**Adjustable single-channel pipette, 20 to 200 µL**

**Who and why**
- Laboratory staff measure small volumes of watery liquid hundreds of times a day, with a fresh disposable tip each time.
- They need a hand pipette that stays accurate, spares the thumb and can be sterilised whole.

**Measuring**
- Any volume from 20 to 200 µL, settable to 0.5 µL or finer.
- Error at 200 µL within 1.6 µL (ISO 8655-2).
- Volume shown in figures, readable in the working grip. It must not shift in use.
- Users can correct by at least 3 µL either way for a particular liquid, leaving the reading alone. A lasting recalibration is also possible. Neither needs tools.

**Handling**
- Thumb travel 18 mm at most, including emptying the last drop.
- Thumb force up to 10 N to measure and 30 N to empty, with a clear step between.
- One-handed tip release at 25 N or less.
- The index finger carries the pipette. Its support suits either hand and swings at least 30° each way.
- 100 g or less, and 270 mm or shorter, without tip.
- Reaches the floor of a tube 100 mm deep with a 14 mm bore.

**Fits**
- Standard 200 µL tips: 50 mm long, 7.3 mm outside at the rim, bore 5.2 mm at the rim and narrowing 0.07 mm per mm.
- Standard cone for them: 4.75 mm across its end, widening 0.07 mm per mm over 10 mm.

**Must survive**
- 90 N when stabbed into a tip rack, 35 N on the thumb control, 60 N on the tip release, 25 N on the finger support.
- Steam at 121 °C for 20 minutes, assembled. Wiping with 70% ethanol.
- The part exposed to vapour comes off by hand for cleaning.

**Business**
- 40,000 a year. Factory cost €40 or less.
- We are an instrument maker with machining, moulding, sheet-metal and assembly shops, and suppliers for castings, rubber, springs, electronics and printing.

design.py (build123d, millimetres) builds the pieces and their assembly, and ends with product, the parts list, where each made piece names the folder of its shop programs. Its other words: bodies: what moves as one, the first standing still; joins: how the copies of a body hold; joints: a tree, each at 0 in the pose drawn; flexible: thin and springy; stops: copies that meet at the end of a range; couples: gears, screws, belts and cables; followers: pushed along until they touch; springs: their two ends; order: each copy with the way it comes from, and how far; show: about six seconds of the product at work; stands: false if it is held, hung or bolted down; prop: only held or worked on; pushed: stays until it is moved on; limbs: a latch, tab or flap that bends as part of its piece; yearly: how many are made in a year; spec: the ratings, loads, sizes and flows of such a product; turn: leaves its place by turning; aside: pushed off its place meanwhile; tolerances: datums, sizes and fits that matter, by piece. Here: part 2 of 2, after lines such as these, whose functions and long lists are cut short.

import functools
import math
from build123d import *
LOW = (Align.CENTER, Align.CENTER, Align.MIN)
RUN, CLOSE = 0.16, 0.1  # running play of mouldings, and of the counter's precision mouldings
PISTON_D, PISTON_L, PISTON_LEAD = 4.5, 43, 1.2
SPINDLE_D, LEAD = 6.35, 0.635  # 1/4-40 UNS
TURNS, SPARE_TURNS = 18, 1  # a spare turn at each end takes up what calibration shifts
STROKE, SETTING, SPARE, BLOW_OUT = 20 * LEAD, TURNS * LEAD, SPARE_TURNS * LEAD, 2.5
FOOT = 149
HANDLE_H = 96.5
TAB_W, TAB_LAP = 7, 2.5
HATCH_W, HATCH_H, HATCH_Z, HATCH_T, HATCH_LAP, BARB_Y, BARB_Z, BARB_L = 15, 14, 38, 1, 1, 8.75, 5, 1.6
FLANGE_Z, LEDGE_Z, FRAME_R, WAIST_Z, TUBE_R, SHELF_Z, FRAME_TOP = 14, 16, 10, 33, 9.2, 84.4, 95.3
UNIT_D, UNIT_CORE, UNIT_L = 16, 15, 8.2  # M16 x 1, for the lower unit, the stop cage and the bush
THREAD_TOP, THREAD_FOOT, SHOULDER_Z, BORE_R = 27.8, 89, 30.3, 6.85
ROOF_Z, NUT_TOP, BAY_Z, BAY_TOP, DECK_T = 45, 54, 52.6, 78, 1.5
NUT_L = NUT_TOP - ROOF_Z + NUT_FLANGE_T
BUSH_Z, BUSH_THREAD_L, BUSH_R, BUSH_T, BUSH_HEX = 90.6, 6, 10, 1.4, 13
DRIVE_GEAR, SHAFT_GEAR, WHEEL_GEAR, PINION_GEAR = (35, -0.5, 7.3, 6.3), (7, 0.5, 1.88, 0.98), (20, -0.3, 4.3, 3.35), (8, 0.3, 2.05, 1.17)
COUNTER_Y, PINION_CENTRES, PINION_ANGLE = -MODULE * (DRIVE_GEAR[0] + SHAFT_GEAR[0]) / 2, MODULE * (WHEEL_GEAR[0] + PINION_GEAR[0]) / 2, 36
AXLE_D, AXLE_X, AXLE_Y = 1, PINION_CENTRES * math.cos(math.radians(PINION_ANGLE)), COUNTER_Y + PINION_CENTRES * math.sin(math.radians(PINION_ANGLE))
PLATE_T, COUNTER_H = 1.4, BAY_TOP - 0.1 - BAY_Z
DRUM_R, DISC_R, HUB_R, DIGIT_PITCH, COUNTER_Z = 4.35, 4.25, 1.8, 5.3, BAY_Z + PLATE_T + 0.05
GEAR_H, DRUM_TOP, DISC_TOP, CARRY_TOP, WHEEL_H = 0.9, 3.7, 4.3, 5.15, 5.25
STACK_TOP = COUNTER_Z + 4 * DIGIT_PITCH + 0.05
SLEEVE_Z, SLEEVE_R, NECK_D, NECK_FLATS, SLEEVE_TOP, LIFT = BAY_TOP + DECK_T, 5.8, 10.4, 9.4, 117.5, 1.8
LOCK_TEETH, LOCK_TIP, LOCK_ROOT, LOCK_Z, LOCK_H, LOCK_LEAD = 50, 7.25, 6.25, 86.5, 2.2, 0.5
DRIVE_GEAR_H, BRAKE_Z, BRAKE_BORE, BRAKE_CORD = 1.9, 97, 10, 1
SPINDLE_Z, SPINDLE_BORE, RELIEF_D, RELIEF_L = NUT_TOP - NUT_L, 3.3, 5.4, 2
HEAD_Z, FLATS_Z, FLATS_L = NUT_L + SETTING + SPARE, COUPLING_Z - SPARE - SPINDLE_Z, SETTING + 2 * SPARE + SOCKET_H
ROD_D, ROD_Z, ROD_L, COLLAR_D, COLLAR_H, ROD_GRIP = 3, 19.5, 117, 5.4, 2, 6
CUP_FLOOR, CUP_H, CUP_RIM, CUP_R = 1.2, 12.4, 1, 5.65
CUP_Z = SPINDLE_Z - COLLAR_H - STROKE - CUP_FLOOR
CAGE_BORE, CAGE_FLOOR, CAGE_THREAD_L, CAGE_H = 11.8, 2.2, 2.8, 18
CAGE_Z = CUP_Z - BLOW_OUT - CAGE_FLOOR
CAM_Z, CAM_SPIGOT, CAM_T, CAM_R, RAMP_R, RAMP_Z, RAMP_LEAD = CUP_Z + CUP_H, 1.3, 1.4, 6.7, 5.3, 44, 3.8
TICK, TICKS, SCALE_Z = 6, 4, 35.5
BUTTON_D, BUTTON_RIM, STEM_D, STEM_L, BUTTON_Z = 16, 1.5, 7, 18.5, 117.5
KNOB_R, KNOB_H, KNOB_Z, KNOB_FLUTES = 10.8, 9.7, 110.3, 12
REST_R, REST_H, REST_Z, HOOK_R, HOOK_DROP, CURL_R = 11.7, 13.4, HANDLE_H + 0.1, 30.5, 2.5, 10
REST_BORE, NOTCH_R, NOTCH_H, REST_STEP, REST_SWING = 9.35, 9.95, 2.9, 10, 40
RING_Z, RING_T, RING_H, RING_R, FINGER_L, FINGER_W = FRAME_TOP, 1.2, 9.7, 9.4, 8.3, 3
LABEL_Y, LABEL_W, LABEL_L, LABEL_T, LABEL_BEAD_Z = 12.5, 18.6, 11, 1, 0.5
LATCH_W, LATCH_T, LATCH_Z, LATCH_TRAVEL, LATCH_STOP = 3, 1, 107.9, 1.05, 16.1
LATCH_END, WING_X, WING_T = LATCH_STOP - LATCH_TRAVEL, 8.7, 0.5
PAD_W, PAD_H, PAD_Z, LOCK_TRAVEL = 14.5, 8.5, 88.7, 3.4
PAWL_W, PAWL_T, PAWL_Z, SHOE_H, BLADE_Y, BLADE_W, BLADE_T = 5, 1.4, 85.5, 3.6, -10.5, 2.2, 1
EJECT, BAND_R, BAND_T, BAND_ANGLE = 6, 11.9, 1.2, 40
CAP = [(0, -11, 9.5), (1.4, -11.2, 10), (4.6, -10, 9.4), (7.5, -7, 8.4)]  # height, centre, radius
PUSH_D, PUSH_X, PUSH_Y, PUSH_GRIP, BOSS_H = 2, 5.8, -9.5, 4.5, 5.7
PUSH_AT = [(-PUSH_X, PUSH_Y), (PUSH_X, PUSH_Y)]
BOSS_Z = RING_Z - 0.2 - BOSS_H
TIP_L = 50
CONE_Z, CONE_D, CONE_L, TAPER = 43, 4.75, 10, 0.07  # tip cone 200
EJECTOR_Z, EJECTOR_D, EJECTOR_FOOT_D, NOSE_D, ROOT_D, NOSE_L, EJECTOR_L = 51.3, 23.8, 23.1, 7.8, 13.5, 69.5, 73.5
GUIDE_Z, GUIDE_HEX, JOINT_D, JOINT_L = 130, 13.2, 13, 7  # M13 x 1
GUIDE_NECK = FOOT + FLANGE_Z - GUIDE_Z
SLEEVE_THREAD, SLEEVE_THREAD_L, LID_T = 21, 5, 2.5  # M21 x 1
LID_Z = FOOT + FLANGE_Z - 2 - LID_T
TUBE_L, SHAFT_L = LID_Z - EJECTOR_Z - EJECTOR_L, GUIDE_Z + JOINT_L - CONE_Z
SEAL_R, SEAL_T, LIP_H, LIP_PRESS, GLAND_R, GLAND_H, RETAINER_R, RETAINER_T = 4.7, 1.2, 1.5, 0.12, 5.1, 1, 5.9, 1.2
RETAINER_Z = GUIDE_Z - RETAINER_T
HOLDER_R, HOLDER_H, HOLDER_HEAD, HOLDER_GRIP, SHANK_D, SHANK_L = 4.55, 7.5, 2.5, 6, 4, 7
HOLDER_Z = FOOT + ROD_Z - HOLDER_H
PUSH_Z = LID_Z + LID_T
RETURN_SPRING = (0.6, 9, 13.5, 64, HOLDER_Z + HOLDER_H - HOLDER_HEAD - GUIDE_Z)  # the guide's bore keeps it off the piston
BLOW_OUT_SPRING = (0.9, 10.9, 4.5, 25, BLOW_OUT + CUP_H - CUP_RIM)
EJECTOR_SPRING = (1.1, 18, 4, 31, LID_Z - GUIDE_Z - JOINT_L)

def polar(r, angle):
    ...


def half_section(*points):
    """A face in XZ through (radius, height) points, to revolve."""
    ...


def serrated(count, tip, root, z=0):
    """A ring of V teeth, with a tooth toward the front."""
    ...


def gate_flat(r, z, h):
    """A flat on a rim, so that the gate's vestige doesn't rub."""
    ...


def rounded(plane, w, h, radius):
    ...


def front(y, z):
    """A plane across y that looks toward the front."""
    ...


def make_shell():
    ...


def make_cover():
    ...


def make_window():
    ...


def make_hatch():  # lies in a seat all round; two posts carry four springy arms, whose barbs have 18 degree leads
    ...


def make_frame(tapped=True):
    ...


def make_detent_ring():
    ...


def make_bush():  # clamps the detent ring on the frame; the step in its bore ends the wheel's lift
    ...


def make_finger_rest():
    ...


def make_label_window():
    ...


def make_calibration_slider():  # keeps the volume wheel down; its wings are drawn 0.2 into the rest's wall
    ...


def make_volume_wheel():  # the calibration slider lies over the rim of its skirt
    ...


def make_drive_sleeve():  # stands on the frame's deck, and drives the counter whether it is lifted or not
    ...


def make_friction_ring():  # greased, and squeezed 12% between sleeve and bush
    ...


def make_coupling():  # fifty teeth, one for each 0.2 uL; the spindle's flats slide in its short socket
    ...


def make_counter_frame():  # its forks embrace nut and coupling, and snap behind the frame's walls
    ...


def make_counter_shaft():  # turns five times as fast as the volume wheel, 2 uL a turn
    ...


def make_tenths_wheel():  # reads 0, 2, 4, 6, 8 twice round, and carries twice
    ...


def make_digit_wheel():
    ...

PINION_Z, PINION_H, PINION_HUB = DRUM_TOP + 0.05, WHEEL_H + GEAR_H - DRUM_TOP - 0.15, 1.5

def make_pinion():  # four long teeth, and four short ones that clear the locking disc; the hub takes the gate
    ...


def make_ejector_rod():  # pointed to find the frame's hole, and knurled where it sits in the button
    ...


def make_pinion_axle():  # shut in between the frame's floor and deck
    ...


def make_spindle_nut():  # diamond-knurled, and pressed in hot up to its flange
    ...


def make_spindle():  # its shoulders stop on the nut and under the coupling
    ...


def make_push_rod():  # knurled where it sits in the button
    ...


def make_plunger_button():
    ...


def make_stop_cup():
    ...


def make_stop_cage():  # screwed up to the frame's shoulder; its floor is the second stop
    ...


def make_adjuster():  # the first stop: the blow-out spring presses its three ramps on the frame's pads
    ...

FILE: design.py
def make_lock_slider():
    bow, back = 19, -15.15
    with BuildPart() as slider:
        with BuildSketch(Plane.YZ):  # the pad, crowned, and bowed to the cover
            with BuildLine():
                z0, z1 = PAD_Z - PAD_H / 2, PAD_Z + PAD_H / 2
                Polyline((back - 0.9, z0), (back - 0.05, z0), (back, PAWL_Z), (back - 0.07, z1), (back - 0.9, z1))
                ThreePointArc((back - 0.9, z1), (back - 1.25, PAD_Z), (back - 0.9, z0))
            make_face()
        revolve(axis=Axis((0, back + bow, 0), (0, 0, 1)))
        extrude(rounded(front(-10, PAD_Z), PAD_W, PAD_H, 2.2), 10, mode=Mode.INTERSECT)
        with BuildSketch(Plane.XY.offset(PAWL_Z)):  # pawl
            with Locations((0, -10.5)):
                Rectangle(PAWL_W, 10)
            add(serrated(LOCK_TEETH, LOCK_TIP + 0.2, LOCK_ROOT + 0.2), mode=Mode.SUBTRACT)
            with Locations((0, BLADE_Y)):
                Rectangle(2 * BLADE_T + 0.1, BLADE_W + RUN, mode=Mode.SUBTRACT)
        extrude(amount=PAWL_T)
        with Locations(*[(side * (PAWL_W - 0.9) / 2, back + 0.8, PAWL_Z) for side in (-1, 1)]):  # shoes in the cover's slot
            Box(0.9, 2, SHOE_H, align=LOW)
        with Locations((0, -12.9, PAWL_Z - 3)):  # apron that runs behind the cover and shuts the slot
            Box(PAWL_W, 0.9, 3, align=LOW)
    return slider.part


BOSS_TOP = BOSS_Z + BOSS_H - HANDLE_H - EJECT


def band_inside(more=0.0):
    """The cone that the ejector button's back follows."""
    return half_section((0, BOSS_TOP), (BAND_R - 0.07 + more, BOSS_TOP), (BAND_R + 0.1 + more, 9), (0, 9))


def cap_pocket():
    return half_section((14.4, 0), (17.6, 0), (16.6, 2.5), (14.6, 4.3)).rotate(Axis.Z, 242)


def make_ejector_button():
    """Its origin is under the cap."""
    foot, outside = BOSS_TOP - BOSS_H, BAND_R + BAND_T
    with BuildPart() as button:
        for z, y, r in CAP:
            with BuildSketch(Plane((0, y, z), x_dir=(0, 1, 0), z_dir=(0, 0, 1))):
                Circle(r)
        loft()
        band = half_section((BAND_R, foot), (outside - 0.06, foot), (outside + 0.08, 0), (BAND_R - 0.5, 0), (BAND_R - 0.07, BOSS_TOP))
        revolve(band.rotate(Axis.Z, 270 - BAND_ANGLE), Axis.Z, 2 * BAND_ANGLE)
        revolve(band_inside(), Axis.Z, mode=Mode.SUBTRACT)
        revolve(cap_pocket(), Axis.Z, 56, mode=Mode.SUBTRACT)
        with BuildSketch(front(-10, foot)):  # clears the lock slider
            Trapezoid(PAWL_W + 1.6, -foot - EJECT, 86, align=(Align.CENTER, Align.MIN))
        extrude(amount=5, mode=Mode.SUBTRACT)
        with Locations(*[(x, y, foot) for x, y in PUSH_AT]):  # bosses for the rods
            Cone(1.74, 1.8, BOSS_H, align=LOW)
            Cylinder(PUSH_D / 2 - 0.01, PUSH_GRIP, align=LOW, mode=Mode.SUBTRACT)
    return button.part


def make_piston():  # its shank is knurled
    r, shank, shoulder = PISTON_D / 2, SHANK_D / 2, PISTON_L - SHANK_L
    with BuildPart() as piston:
        revolve(half_section((0, 0), (r - 0.4, 0), (r, PISTON_LEAD), (r, shoulder), (shank, shoulder), (shank, PISTON_L - 0.3), (shank - 0.3, PISTON_L), (0, PISTON_L)), Axis.Z)
    return piston.part


def make_piston_holder():
    head = HOLDER_H - HOLDER_HEAD
    with BuildPart() as holder:
        revolve(half_section((0, 0), (3.63, 0), (3.7, head), (HOLDER_R, head), (HOLDER_R, HOLDER_H), (0, HOLDER_H)), Axis.Z)
        Cylinder(SHANK_D / 2 - 0.025, HOLDER_GRIP, align=LOW, mode=Mode.SUBTRACT)
        add(gate_flat(HOLDER_R, 0, HOLDER_H), mode=Mode.SUBTRACT)
    return holder.part


def make_piston_guide():
    top = GUIDE_NECK + UNIT_L
    with BuildPart() as guide:
        Cylinder(JOINT_D / 2, JOINT_L + 0.5, align=LOW)
        with BuildSketch(Plane.XY.offset(JOINT_L + 0.5)):
            RegularPolygon(GUIDE_HEX / 2, 6, major_radius=False)
        extrude(amount=GUIDE_NECK - JOINT_L - 2.5)
        revolve(half_section((0, GUIDE_NECK - 2), (9.3, GUIDE_NECK - 2), (9.3, GUIDE_NECK), (UNIT_D / 2, GUIDE_NECK), (UNIT_D / 2, top), (0, top)), Axis.Z)
        revolve(half_section((0, 0), (5.03, 0), (4.65, top - 1.2), (2.5, top - 1.2), (2.5, top), (0, top)), Axis.Z, mode=Mode.SUBTRACT)
    return guide.part


def make_seal():  # its flange is clamped by 17%; only the thin lip bears on the piston, with silicone grease
    lip = PISTON_D / 2 - LIP_PRESS
    with BuildPart() as seal:
        with BuildSketch(Plane.XZ) as section:
            Polygon((lip, -LIP_H), (lip + 0.8, -LIP_H), (3.45, 0), (SEAL_R, 0), (SEAL_R, SEAL_T), (2.85, SEAL_T), (2.55, 0), (lip, 0.4 - LIP_H), align=None)
            fillet(section.vertices().group_by(Axis.X)[-1], 0.4)
        revolve(axis=Axis.Z)
    return seal.part


def make_retainer():  # the piston guide clamps it on the shaft's floor
    with BuildPart() as retainer:
        revolve(half_section((2.35, 0), (RETAINER_R, 0), (RETAINER_R, RETAINER_T), (3.7, RETAINER_T), (3.6, 2.8), (2.8, 2.8), (2.35, 1.8)), Axis.Z)
        add(gate_flat(RETAINER_R, 0, RETAINER_T), mode=Mode.SUBTRACT)
    return retainer.part


def make_shaft():  # tip cone 200 at its end
    floor = RETAINER_Z - CONE_Z
    seat = floor - GLAND_H
    with BuildPart() as shaft:
        revolve(half_section(
            (1.3, 0), (CONE_D / 2, 0), ((CONE_D + TAPER * CONE_L) / 2, CONE_L), (4.6, seat - 5), (5.6, seat - 2), (7.9, floor - 1.3), (8, SHAFT_L - 1.5), (9.2, SHAFT_L - 1.5), (9.2, SHAFT_L),
            (JOINT_D / 2, SHAFT_L), (JOINT_D / 2, floor), (GLAND_R, floor), (GLAND_R, seat), (3.6, seat), (3.4, seat - LIP_H - 0.3), (2.6, seat - LIP_H - 0.6), (2.42, seat - 20)), Axis.Z)
    return shaft.part


def make_ejector_sleeve():  # screws into the collar at the edge of its shoulder
    r, top = EJECTOR_FOOT_D / 2, EJECTOR_L + SLEEVE_THREAD_L
    with BuildPart() as sleeve:
        with BuildSketch(Plane.XZ) as section:
            Polygon((3, 0), (NOSE_D / 2, 0), (ROOT_D / 2, NOSE_L), (r, NOSE_L + 3), (r, EJECTOR_L), (SLEEVE_THREAD / 2, EJECTOR_L), (SLEEVE_THREAD / 2, top),
                    (8.8, top), (8.7, NOSE_L + 3.3), (5.5, NOSE_L + 1), align=None)
            fillet(section.vertices().filter_by_position(Axis.Y, NOSE_L - 1, NOSE_L + 3.5), 1.5)
            fillet(section.vertices().group_by(Axis.Y)[0].sort_by(Axis.X)[-1], 0.3)
        revolve(axis=Axis.Z)
    return sleeve.part


def make_ejector_collar():  # the hand turns the lower unit by this tube
    thread = SLEEVE_THREAD_L + 1
    with BuildPart() as collar:
        revolve(half_section((0, TUBE_L), (9.65, TUBE_L), (9.92, thread), (SLEEVE_THREAD / 2, thread), (SLEEVE_THREAD / 2, 0), (EJECTOR_FOOT_D / 2, 0),
                             (EJECTOR_D / 2, TUBE_L + LID_T), (0, TUBE_L + LID_T)), Axis.Z)
        with BuildSketch(Plane.XY.offset(TUBE_L)):
            RegularPolygon(GUIDE_HEX / 2 + 0.12, 6, major_radius=False)
        extrude(amount=LID_T, mode=Mode.SUBTRACT)
    return collar.part


def make_tip():  # tip 200
    with BuildPart() as tip:
        revolve(half_section((0.25, 0), (0.45, 0), (1.95, 25), (2.75, TIP_L - 8), (3.2, TIP_L - 8), (3.65, TIP_L), (2.6, TIP_L), (2.6 - 5 * TAPER, TIP_L - 10), (1.5, 25)), Axis.Z)
    return tip.part


def coil(wire, outside, coils, free, fitted):
    with BuildPart() as spring:
        Cylinder(outside / 2, fitted, align=LOW)
        Hole(outside / 2 - wire)
    return spring.part


def make_return_spring():
    return coil(*RETURN_SPRING)


def make_blow_out_spring():
    return coil(*BLOW_OUT_SPRING)


def make_ejector_spring():
    return coil(*EJECTOR_SPRING)


def at(height, x=0.0, y=0.0):
    """A point at that height on the handle."""
    return [x, y, FOOT + height]


if __name__ == "__main__":
    digit_wheel, pinion, ejector_rod = make_digit_wheel(), make_pinion(), make_ejector_rod()
    assembly = Compound(children=[
        Location(at(0)) * make_frame(),  # Frame
        Location(at(0)) * make_shell(),  # Shell
        Location(at(0)) * make_cover(),  # Cover
        Location(at(0)) * make_window(),  # Window
        Location(at(0)) * make_hatch(),  # Hatch
        Location(at(0)) * make_lock_slider(),  # Lock slider
        Location(at(RING_Z)) * make_detent_ring(),  # Detent ring
        Location(at(BUSH_Z)) * make_bush(),  # Bush
        Location(at(REST_Z)) * make_finger_rest(),  # Finger rest
        Location(at(REST_Z + REST_H - LABEL_T)) * make_label_window(),  # Label window
        Location(at(KNOB_Z)) * make_volume_wheel(),  # Volume wheel
        Location(at(LATCH_Z)) * make_calibration_slider(),  # Calibration slider
        Location(at(0)) * make_drive_sleeve(),  # Drive sleeve
        Location(at(BRAKE_Z)) * make_friction_ring(),  # Friction ring
        Location(at(0)) * make_coupling(),  # Coupling
        Location(at(BAY_Z)) * make_counter_frame(),  # Counter frame
        Location(at(0, y=COUNTER_Y)) * make_counter_shaft(),  # Counter shaft
        Location(at(COUNTER_Z, y=COUNTER_Y)) * make_tenths_wheel(),  # Tenths wheel
        *[Location(at(COUNTER_Z + k * DIGIT_PITCH, y=COUNTER_Y), (0, 0, -36 * digit)) * digit_wheel for k, digit in enumerate((0, 0, 2), 1)],  # Digit wheel
        *[Location(at(COUNTER_Z + k * DIGIT_PITCH + PINION_Z, AXLE_X, AXLE_Y), (0, 0, PINION_ANGLE)) * pinion for k in range(3)],  # Pinion
        Location(at(BAY_Z, AXLE_X, AXLE_Y)) * make_pinion_axle(),  # Pinion axle
        Location(at(SPINDLE_Z)) * make_spindle_nut(),  # Spindle nut
        Location(at(SPINDLE_Z)) * make_spindle(),  # Spindle
        Location(at(ROD_Z)) * make_push_rod(),  # Push rod
        Location(at(BUTTON_Z)) * make_plunger_button(),  # Plunger button
        Location(at(CUP_Z)) * make_stop_cup(),  # Stop cup
        Location(at(CAGE_Z)) * make_stop_cage(),  # Stop cage
        Location(at(0)) * make_adjuster(),  # Adjuster
        Location(at(CAGE_Z + CAGE_FLOOR)) * make_blow_out_spring(),  # Blow-out spring
        Location(at(HANDLE_H + EJECT)) * make_ejector_button(),  # Ejector button
        *[Location((x, y, PUSH_Z)) * ejector_rod for x, y in PUSH_AT],  # Ejector rod
        Location((0, 0, GUIDE_Z)) * make_piston_guide(),  # Piston guide
        Location((0, 0, HOLDER_Z)) * make_piston_holder(),  # Piston holder
        Location((0, 0, HOLDER_Z + HOLDER_GRIP - PISTON_L)) * make_piston(),  # Piston
        Location((0, 0, GUIDE_Z)) * make_return_spring(),  # Return spring
        Location((0, 0, RETAINER_Z)) * make_retainer(),  # Retainer
        Location((0, 0, RETAINER_Z - GLAND_H)) * make_seal(),  # Seal
        Location((0, 0, CONE_Z)) * make_shaft(),  # Shaft
        Location((0, 0, EJECTOR_Z + EJECTOR_L)) * make_ejector_collar(),  # Ejector collar
        Location((0, 0, GUIDE_Z + JOINT_L)) * make_ejector_spring(),  # Ejector spring
        Location((0, 0, EJECTOR_Z)) * make_ejector_sleeve(),  # Ejector sleeve
        Location((0, 0, 0)) * make_tip(),  # Tip
    ])

WHITE, DARK, YELLOW, RED, GREY, STEEL = "#f4f4f2 plastic", "#232a2e plastic", "#f8dc0c plastic", "#c8281e plastic", "#b9b4a6 plastic", "stainless steel"
UP, DOWN, FRONT, BACK = [0, 0, 1], [0, 0, -1], [0, -1, 0], [0, 1, 0]


def thread(male, d, pitch, z0, z1):
    return {"male": male, "d": d, "pitch": pitch, "from": [0, 0, z0], "to": [0, 0, z1]}


def joint(name, kind, on, moves, **more):
    return {"name": name, "type": kind, "on": on, "moves": moves, "at": at(COUNTER_Z), "axis": UP, **more}


def put(copy, way=None, travel=0):
    return {"put": [copy], "from": way, "travel": travel} if way else {"put": [copy]}


def act(name, moved, start, end, grip, where, by, curve):
    return {"act": name, "joint": moved, "from": start, "to": end, "grip": grip, "at": where, "hold": "Shell-1", "by": by, "curve": curve, "source": "worked"}


THUMB = at(BUTTON_Z + STEM_L + BUTTON_RIM + 2)
LOCK_CURVE = [[0, 0.9], [0.7, 2.9], [0.9, 1], [2.6, 1], [2.8, -0.5], [LOCK_TRAVEL, -0.1]]
PISTON_DRAG = ["Return spring-1", ["Seal-1", "Piston-1"], "silicone grease"]
MADE = {  # material, finish, threads
    "Frame": ("PPS-GF40", DARK, thread(False, UNIT_D, 1, FLANGE_Z, THREAD_TOP), thread(False, UNIT_D, 1, FRAME_TOP, THREAD_FOOT)),
    "Spindle nut": ("phosphor bronze", "bronze", thread(False, SPINDLE_D, LEAD, NUT_L, 0)),
    "Shell": ("PP-GF30", WHITE), "Cover": ("PP-GF30", DARK), "Window": ("PSU", "clear"),
    "Lock slider": ("PP-GF30", YELLOW), "Detent ring": ("PEEK", DARK), "Bush": ("PPS-GF40", DARK, thread(True, UNIT_D, 1, 0, BUSH_THREAD_L)),
    "Finger rest": ("PP-GF30", DARK), "Label window": ("PSU", "clear"), "Volume wheel": ("PP", YELLOW), "Drive sleeve": ("PEEK", DARK), "Coupling": ("PEEK", GREY),
    "Counter frame": ("PPSU", DARK), "Counter shaft": ("PEEK", GREY), "Tenths wheel": ("PPS-GF40", DARK), "Digit wheel": ("PPS-GF40", DARK),
    "Pinion": ("PEEK", DARK), "Pinion axle": ("stainless steel 304", STEEL),
    "Spindle": ("stainless steel 303", STEEL, thread(True, SPINDLE_D, LEAD, 0, HEAD_Z - RELIEF_L)), "Push rod": ("aluminium 6082", "anodised aluminium"),
    "Plunger button": ("PPSU", DARK), "Stop cup": ("PPS-GF40", GREY),
    "Stop cage": ("PPS-GF40", GREY, thread(True, UNIT_D, 1, CAGE_THREAD_L, 0)), "Adjuster": ("PEEK", RED), "Calibration slider": ("PEEK", RED),
    "Blow-out spring": ("stainless spring steel 301", STEEL), "Ejector button": ("PPS-GF40", DARK), "Ejector rod": ("aluminium 6082", "anodised aluminium"),
    "Piston guide": ("PPS-GF40", GREY, thread(True, JOINT_D, 1, 0, JOINT_L), thread(True, UNIT_D, 1, GUIDE_NECK + UNIT_L, GUIDE_NECK)),
    "Piston holder": ("PEEK", DARK), "Piston": ("stainless steel 316", STEEL), "Return spring": ("stainless spring steel 301", STEEL),
    "Retainer": ("PVDF", WHITE), "Seal": ("rubber FKM", "black rubber"), "Shaft": ("PVDF", WHITE, thread(False, JOINT_D, 1, SHAFT_L, RETAINER_Z - CONE_Z)),
    "Ejector collar": ("PP", WHITE, thread(False, SLEEVE_THREAD, 1, 0, SLEEVE_THREAD_L + 1)), "Ejector spring": ("stainless spring steel 301", STEEL),
    "Ejector sleeve": ("PP", WHITE, thread(True, SLEEVE_THREAD, 1, EJECTOR_L + SLEEVE_THREAD_L, EJECTOR_L)),
}

product = {
    "name": "Single-channel pipette 20-200 uL",
    "yearly": 40000,
    "stands": False,
    "pieces": {
        **{name: {"folder": name.lower().replace(" ", "_").replace("-", "_"), "material": material, "finish": finish, "threads": threads}
           for name, (material, finish, *threads) in MADE.items()},
        "Hatch": {"folder": "hatch", "material": "PP", "finish": WHITE, "flexible": True},
        "Friction ring": {"bought": f"ORING {BRAKE_BORE}x{BRAKE_CORD}", "material": "rubber EPDM", "finish": "black rubber"},
        "Tip": {"bought": "pipette tip 200 uL", "material": "PP medical", "finish": "#efe27a plastic", "grams": 0.3, "prop": True},
    },
    "tolerances": {  # these set the end play of the counter's wheels
        **{name: {"datums": [[HUB_R - 0.3, 0, 0]], "features": [{"at": [HUB_R - 0.3, 0, WHEEL_H], "place": 0.04}]} for name in ("Tenths wheel", "Digit wheel")},
        "Counter frame": {"datums": [[HUB_R - 0.3, COUNTER_Y, PLATE_T]], "features": [{"at": [HUB_R - 0.3, COUNTER_Y, STACK_TOP - BAY_Z], "place": 0.08}]},
    },
    "bodies": {
        "handle": [], "coupling": ["Coupling-1"], "dial": ["Volume wheel-1", "Drive sleeve-1", "Friction ring-1"], "spindle": ["Spindle-1"],
        "plunger": ["Push rod-1", "Plunger button-1"], "piston": ["Piston-1", "Piston holder-1"], "adjuster": ["Adjuster-1"], "cup": ["Stop cup-1"], "lock": ["Lock slider-1"],
        "rest": ["Finger rest-1", "Label window-1"], "latch": ["Calibration slider-1"], "tip": ["Tip-1"], "hatch": ["Hatch-1"],
        "ejector": ["Ejector button-1", "Ejector rod-1", "Ejector rod-2", "Ejector collar-1", "Ejector sleeve-1"],
        "tenths": ["Counter shaft-1", "Tenths wheel-1"],
        **{f"digit {k}": [f"Digit wheel-{k}"] for k in (1, 2, 3)}, **{f"pinion {k}": [f"Pinion-{k}"] for k in (1, 2, 3)},
    },
    "joins": [
        # The window's light press only keeps it during assembly; its flanges and the counter frame hold it
        ["Window-1", "Cover-1", "press"], ["Label window-1", "Finger rest-1", "snap"], ["Volume wheel-1", "Drive sleeve-1", "press"],
        ["Volume wheel-1", "Drive sleeve-1", "snap"], ["Counter frame-1", "Frame-1", "snap"], ["Shell-1", "Frame-1", "snap"],
        ["Plunger button-1", "Push rod-1", "press"], ["Piston-1", "Piston holder-1", "press"],
        ["Ejector rod-1", "Ejector button-1", "press"], ["Ejector rod-2", "Ejector button-1", "press"], ["Spindle nut-1", "Frame-1", "press"],
    ],
    "joints": [
        joint("lock", "slide", "handle", "lock", range=[0, LOCK_TRAVEL], holds_by=["Detent ring-1", "Lock slider-1"], at=at(PAWL_Z, y=BLADE_Y)),
        joint("volume", "hinge", "handle", "coupling", range=[-360 * (TURNS + SPARE_TURNS), 360 * SPARE_TURNS], after={"lock": LOCK_TRAVEL}, holds_by=["Lock slider-1", "Drive sleeve-1"]),
        joint("latch", "slide", "rest", "latch", range=[0, LATCH_TRAVEL], holds_by=["Calibration slider-1", "Finger rest-1"], at=at(LATCH_Z, y=LABEL_Y), axis=BACK),
        # Lifted, the wheel turns the counter alone, to the volume that was weighed
        joint("calibrate", "slide", "coupling", "dial", range=[0, LIFT], after={"lock": LOCK_TRAVEL, "latch": LATCH_TRAVEL}, holds_by=["Friction ring-1", "Bush-1"]),
        joint("spindle", "slide", "coupling", "spindle", range=[-SETTING - SPARE, SPARE]),
        # The stroke at 200 uL; it shortens with the setting
        joint("plunger", "slide", "spindle", "plunger", range=[-STROKE - BLOW_OUT, 0], holds_by=["Piston holder-1", "Push rod-1"]),
        joint("piston", "slide", "handle", "piston", range=[-STROKE - BLOW_OUT, SPARE]),
        joint("hatch", "slide", "handle", "hatch", range=[0, 10], loose=True, holds_by=["Hatch-1", "Shell-1"], at=at(HATCH_Z), axis=BACK),
        joint("adjust", "screw", "handle", "adjuster", range=[-TICKS * TICK, TICKS * TICK], pitch=RAMP_LEAD, after={"hatch": 10}, holds_by=["Adjuster-1", "Frame-1"], at=at(CAM_Z)),
        joint("blow-out", "slide", "adjuster", "cup", range=[-BLOW_OUT, 0]),
        joint("eject", "slide", "handle", "ejector", range=[-EJECT, 0]),
        joint("tip", "slide", "handle", "tip", range=[0, 12], axis=DOWN, loose=True, holds_by=["Tip-1", "Shaft-1"], at=[0, 0, TIP_L]),
        joint("rest", "hinge", "handle", "rest", range=[-REST_SWING, REST_SWING], holds_by=["Detent ring-1", "Finger rest-1"]),
        *[joint(name, "hinge", "handle", name, at=at(COUNTER_Z, y=COUNTER_Y)) for name in ("tenths", "digit 1", "digit 2", "digit 3")],
        *[joint(f"pinion {k}", "hinge", "handle", f"pinion {k}", at=at(COUNTER_Z, AXLE_X, AXLE_Y)) for k in (1, 2, 3)],
    ],
    "limbs": [
        {"name": "rest click", "of": "Detent ring-1", "box": [[-FINGER_W / 2 - 0.2, -10.5, RING_H - FINGER_L], [FINGER_W / 2 + 0.2, -7, RING_H]],
         "at": at(RING_Z + RING_H - FINGER_L, y=-8.6), "axis": [-1, 0, 0], "range": [0, 7]},
        {"name": "lock click", "of": "Detent ring-1", "box": [[-2, BLADE_Y - 1.3, -12], [1, BLADE_Y + 1.3, 0]], "at": at(RING_Z, -BLADE_T / 2, BLADE_Y), "axis": FRONT, "range": [0, 5]},
        {"name": "adjuster click", "of": "Adjuster-1", "box": [[-2, TUBE_R - 0.6, SCALE_Z - 1], [2, TUBE_R + 0.92, CAM_Z + CAM_SPIGOT]],
         "at": at(CAM_Z + CAM_SPIGOT, y=TUBE_R + 0.55), "axis": [1, 0, 0], "range": [0, 5]},
        *[{"name": f"wing {k}", "of": "Calibration slider-1", "box": [[side * 5.5 - 3.95, 11, -1], [side * 5.5 + 3.95, 16, 2]],
           "at": at(LATCH_Z + LATCH_T / 2, side * LATCH_W / 2, LATCH_END - WING_T / 2), "axis": [0, 0, -side], "range": [0, 10.5]} for k, side in ((1, -1), (2, 1))],
    ],
    "couples": [
        {"follows": "spindle", "drive": "volume", "ratio": LEAD / 360, "between": ["Spindle-1", "Spindle nut-1"]},
        {"follows": "tenths", "drive": "volume", "ratio": -DRIVE_GEAR[0] / SHAFT_GEAR[0], "between": ["Counter shaft-1", "Drive sleeve-1"]},
        *[{"follows": f"digit {k}", "drive": f"pinion {k}", "ratio": -PINION_GEAR[0] / WHEEL_GEAR[0], "between": [f"Digit wheel-{k}", f"Pinion-{k}"]} for k in (3,)],
    ],
    "followers": [
        {"joint": "pinion 1", "between": ["Pinion-1", "Tenths wheel-1"], "pushed": True},
        {"joint": "digit 1", "between": ["Digit wheel-1", "Pinion-1"], "pushed": True},  # always in mesh
        {"joint": "pinion 2", "between": ["Pinion-2", "Digit wheel-1"], "pushed": True},
        {"joint": "digit 2", "between": ["Digit wheel-2", "Pinion-2"], "pushed": True},  # always in mesh
        {"joint": "pinion 3", "between": ["Pinion-3", "Digit wheel-2"], "pushed": True},
        {"joint": "piston", "between": ["Piston holder-1", "Push rod-1"], "toward": 1},
        {"joint": "blow-out", "between": ["Stop cup-1", "Push rod-1"], "toward": 1},
        {"joint": "rest click", "between": ["rest click", "Finger rest-1"], "toward": -1},
        {"joint": "lock click", "between": ["lock click", "Lock slider-1"], "toward": -1},
        {"joint": "adjuster click", "between": ["adjuster click", "Frame-1"], "toward": -1},
        *[{"joint": f"wing {k}", "between": [f"wing {k}", "Finger rest-1"], "toward": -1} for k in (1, 2)],
    ],
    "stops": [{"joint": name, "at": value, "between": [a + "-1", b + "-1"]} for name, value, a, b in (
        ("lock", 0, "Lock slider", "Cover"), ("lock", LOCK_TRAVEL, "Lock slider", "Cover"),
        ("spindle", SPARE, "Spindle", "Coupling"), ("spindle", -SETTING - SPARE, "Spindle", "Spindle nut"),
        ("latch", 0, "Calibration slider", "Volume wheel"), ("latch", LATCH_TRAVEL, "Calibration slider", "Finger rest"),
        ("calibrate", 0, "Drive sleeve", "Frame"), ("calibrate", LIFT, "Drive sleeve", "Bush"),
        ("adjust", -TICKS * TICK, "Adjuster", "Frame"), ("adjust", TICKS * TICK, "Adjuster", "Frame"),
        ("plunger", 0, "Push rod", "Spindle"), ("blow-out", -BLOW_OUT, "Stop cup", "Stop cage"), ("blow-out", 0, "Stop cup", "Adjuster"),
        ("eject", -EJECT, "Ejector button", "Cover"), ("eject", 0, "Ejector collar", "Piston guide"),
        ("rest", -REST_SWING, "Finger rest", "Detent ring"), ("rest", REST_SWING, "Finger rest", "Detent ring"))],
    "springs": [
        {"copy": "Return spring-1", "from": ["handle", [0, 0, GUIDE_Z]], "to": ["piston", [0, 0, HOLDER_Z + HOLDER_H - HOLDER_HEAD]]},
        {"copy": "Blow-out spring-1", "from": ["handle", at(CAGE_Z + CAGE_FLOOR)], "to": ["cup", at(CUP_Z + CUP_H - CUP_RIM)]},
        {"copy": "Ejector spring-1", "from": ["handle", [0, 0, GUIDE_Z + JOINT_L]], "to": ["ejector", [0, 0, LID_Z]]},
    ],
    "order": [
        {"group": "cartridge", "steps": [put("Stop cage-1"), put("Blow-out spring-1", UP, 20), put("Stop cup-1", UP, 20)]},
        {"group": "counter", "steps": [
            put("Counter frame-1"), *[put(f"Pinion-{k}", BACK, 14) for k in (1, 2, 3)], put("Pinion axle-1", UP, 28),
            *[put(wheel, [*polar(-1, PINION_ANGLE), 0], 16) for wheel in ("Tenths wheel-1", "Digit wheel-1", "Digit wheel-2", "Digit wheel-3")], put("Counter shaft-1", UP, 28)]},
        {"group": "front", "steps": [put("Cover-1"), put("Window-1", BACK, 6)]},
        {"group": "pusher", "steps": [put("Ejector button-1"), put("Ejector rod-1", DOWN, 8), put("Ejector rod-2", DOWN, 8)]},
        {"group": "drive", "steps": [put("Drive sleeve-1"), put("Friction ring-1", UP, 25)]},
        {"group": "shaft", "steps": [put("Shaft-1"), put("Seal-1", UP, 14), put("Retainer-1", UP, 10)]},
        {"group": "lower unit", "steps": [
            put("Piston guide-1"), {"group": "piston", "steps": [put("Piston holder-1"), put("Piston-1", DOWN, 8)]}, put("@piston", DOWN, 45),
            put("Return spring-1", DOWN, 45), put("Ejector collar-1", DOWN, 45), put("Ejector spring-1", DOWN, 40), put("@shaft", DOWN, 15), put("Ejector sleeve-1", DOWN, 90)]},
        put("Frame-1"), put("Spindle nut-1", DOWN, 45), put("Spindle-1", UP, 55), put("Coupling-1", UP, 25), put("@counter", FRONT, 20), put("@drive", UP, 20),
        {"put": ["Adjuster-1"], "path": [[0, 0, -0.5], [0, 20, 0]]}, put("Push rod-1", DOWN, 125), put("@cartridge", DOWN, 30),
        put("Shell-1", UP, 140), {"put": ["@front"], "path": [[0, 0, TAB_LAP - 0.7], [0, -0.1, 0.9], [0, -1.9, 0], [0, 0, 120]]},
        {"put": ["Lock slider-1"], "path": [[0, 0, LOCK_TRAVEL - 0.2], [0, -12, 0]]}, put("@pusher", UP, 130),
        put("Detent ring-1", UP, 55), put("Finger rest-1", UP, 45), put("Bush-1", UP, 50),
        {"put": ["Calibration slider-1"], "turn": {"at": at(LATCH_Z + LATCH_T, y=11.2), "axis": [1, 0, 0], "angle": 25}, "path": [[0, *polar(6, 25)]]},
        {**put("Volume wheel-1", UP, 32), "aside": {"Calibration slider-1": [0, LATCH_TRAVEL, 0]}}, put("Label window-1", UP, 5),
        put("Plunger button-1", UP, 22), put("@lower unit", DOWN, 25), put("Hatch-1", BACK, 10), put("Tip-1", DOWN, 10),
    ],
    "show": [
        {"move": {"plunger": -STROKE - BLOW_OUT}, "seconds": 0.8}, {"move": {"plunger": 0}, "seconds": 0.6}, {"move": {"lock": LOCK_TRAVEL}, "seconds": 0.3},
        {"move": {"volume": -360 / LOCK_TEETH}, "seconds": 2.8, "steady": True}, {"move": {"volume": -36}, "seconds": 0.4},
        {"move": {"lock": 0}, "seconds": 0.3}, {"move": {"rest": 30}, "seconds": 0.4},
        {"move": {"eject": TIP_L - EJECTOR_Z}, "seconds": 0.2}, {"move": {"eject": -EJECT, "tip": EJECT + TIP_L - EJECTOR_Z}, "seconds": 0.5},
        {"move": {"eject": 0, "tip": 12}, "seconds": 0.5},
    ],
    "spec": {
        "size": [None, None, 246], "grams": 100, "mates": [["Shaft-1", "tip cone 200"]],  # the length is without the tip
        # Only the tip touches the sample, and the other three its vapour
        "wetted": ["Tip-1", "Shaft-1", "Seal-1", "Piston-1"], "meets": ["water", "ethanol", "autoclave"], "range_c": [4, 121],
        "flows": [{"of": "air", "bar": 0.05, "in": [0, 0, CONE_Z + 1], "out": [0, 0, GUIDE_Z - 8], "bore": 2}],
        "work": [{"drive": "plunger", "by": "finger", "out": "piston", "travel": STROKE + BLOW_OUT}, {"drive": "volume", "by": "finger", "out": "spindle", "travel": SETTING}],
        "loads": [{"on": "Plunger button-1", "newtons": 35, "way": DOWN}, {"on": "Shaft-1", "newtons": 90, "way": UP, "at": [0, 0, CONE_Z]},
                  {"on": "Finger rest-1", "newtons": 25, "way": UP, "at": at(REST_Z + 10, y=18)},
                  {"on": "Ejector button-1", "newtons": 60, "way": DOWN, "at": at(HANDLE_H + EJECT + CAP[-1][0], y=-14)}],
        "acts": [
            act("turn the finger rest", "rest", 0, REST_SWING, "Finger rest-1", at(REST_Z + 10, 8, 22), [["Detent ring-1", "Finger rest-1"]],
                [[k * REST_STEP + angle, force] for k in range(4) for angle, force in ((0, 0.2), (4, 3.8), (5, 0.8), (6, -1.1))] + [[REST_SWING, 0.2]]),
            act("unlock", "lock", 0, LOCK_TRAVEL, "Lock slider-1", at(PAD_Z, y=-16.4), [["Detent ring-1", "Lock slider-1"]], LOCK_CURVE),
            act("volume dial", "volume", 0, -360 * TURNS, "Volume wheel-1", at(KNOB_Z + 2, KNOB_R - 0.3),
                [["Friction ring-1", "Bush-1"], ["Spindle-1", "Spindle nut-1"], "Return spring-1", "grease"], [[0, 32], [-20, 25], [-360 * TURNS, 27]]),
            act("lock", "lock", LOCK_TRAVEL, 0, "Lock slider-1", at(PAD_Z, y=-16.4), [["Detent ring-1", "Lock slider-1"]], [[LOCK_TRAVEL - z, force] for z, force in LOCK_CURVE]),
            act("tip on", "tip", 12, 0, "Tip-1", [3.4, 0, TIP_L - 4], [["Tip-1", "Shaft-1"]], [[12, 0], [0.6, 0], [0, 15]]),
            act("plunger first stop", "plunger", 0, -STROKE, "Plunger button-1", THUMB, PISTON_DRAG, [[0, 5.3], [-0.2, 5], [-STROKE, 6.8]]),
            act("let go to fill", "plunger", -STROKE, 0, "Plunger button-1", THUMB, PISTON_DRAG, [[-STROKE, -4.8], [0, -3]]),
            act("plunger blow-out", "plunger", 0.5 - STROKE, -STROKE - BLOW_OUT, "Plunger button-1", THUMB, [*PISTON_DRAG, "Blow-out spring-1"],
                [[0.5 - STROKE, 6.7], [-STROKE, 6.8], [-STROKE - 0.05, 21], [-STROKE - BLOW_OUT, 25]]),
            act("tip eject", "eject", 0, -EJECT, "Ejector button-1", at(HANDLE_H + EJECT + CAP[-1][0], y=-14), ["Ejector spring-1", ["Tip-1", "Shaft-1"]],
                [[0, 7.3], [-1.3, 8.3], [-1.4, 18], [-1.9, 8.8], [-EJECT, 12]]),
            act("prise the hatch out", "hatch", 0, 10, "Hatch-1", at(HATCH_Z + HATCH_H / 2 + 0.5, y=13.3), [["Hatch-1", "Shell-1"]], [[0, 0], [0.5, 6], [0.6, 1.4], [1.8, 1.4], [2, 0], [10, 0]]),
            act("adjust by a tick", "adjust", 0, TICK, "Adjuster-1", at(CAM_Z + CAM_SPIGOT, 0.75, TUBE_R + 2.3), [["Adjuster-1", "Frame-1"], "Blow-out spring-1"],
                [[0, 25], [TICK / 3, 55], [TICK / 2, 25], [TICK, 10]]),
            # By a nail, with the label window off
            act("free the wheel to calibrate", "latch", 0, LATCH_TRAVEL, "Calibration slider-1", at(LATCH_Z + LATCH_T, y=LATCH_END - 1.1),
                [["Calibration slider-1", "Finger rest-1"]], [[0, 0.15], [LATCH_TRAVEL, 0.8]]),
        ],
    },
}
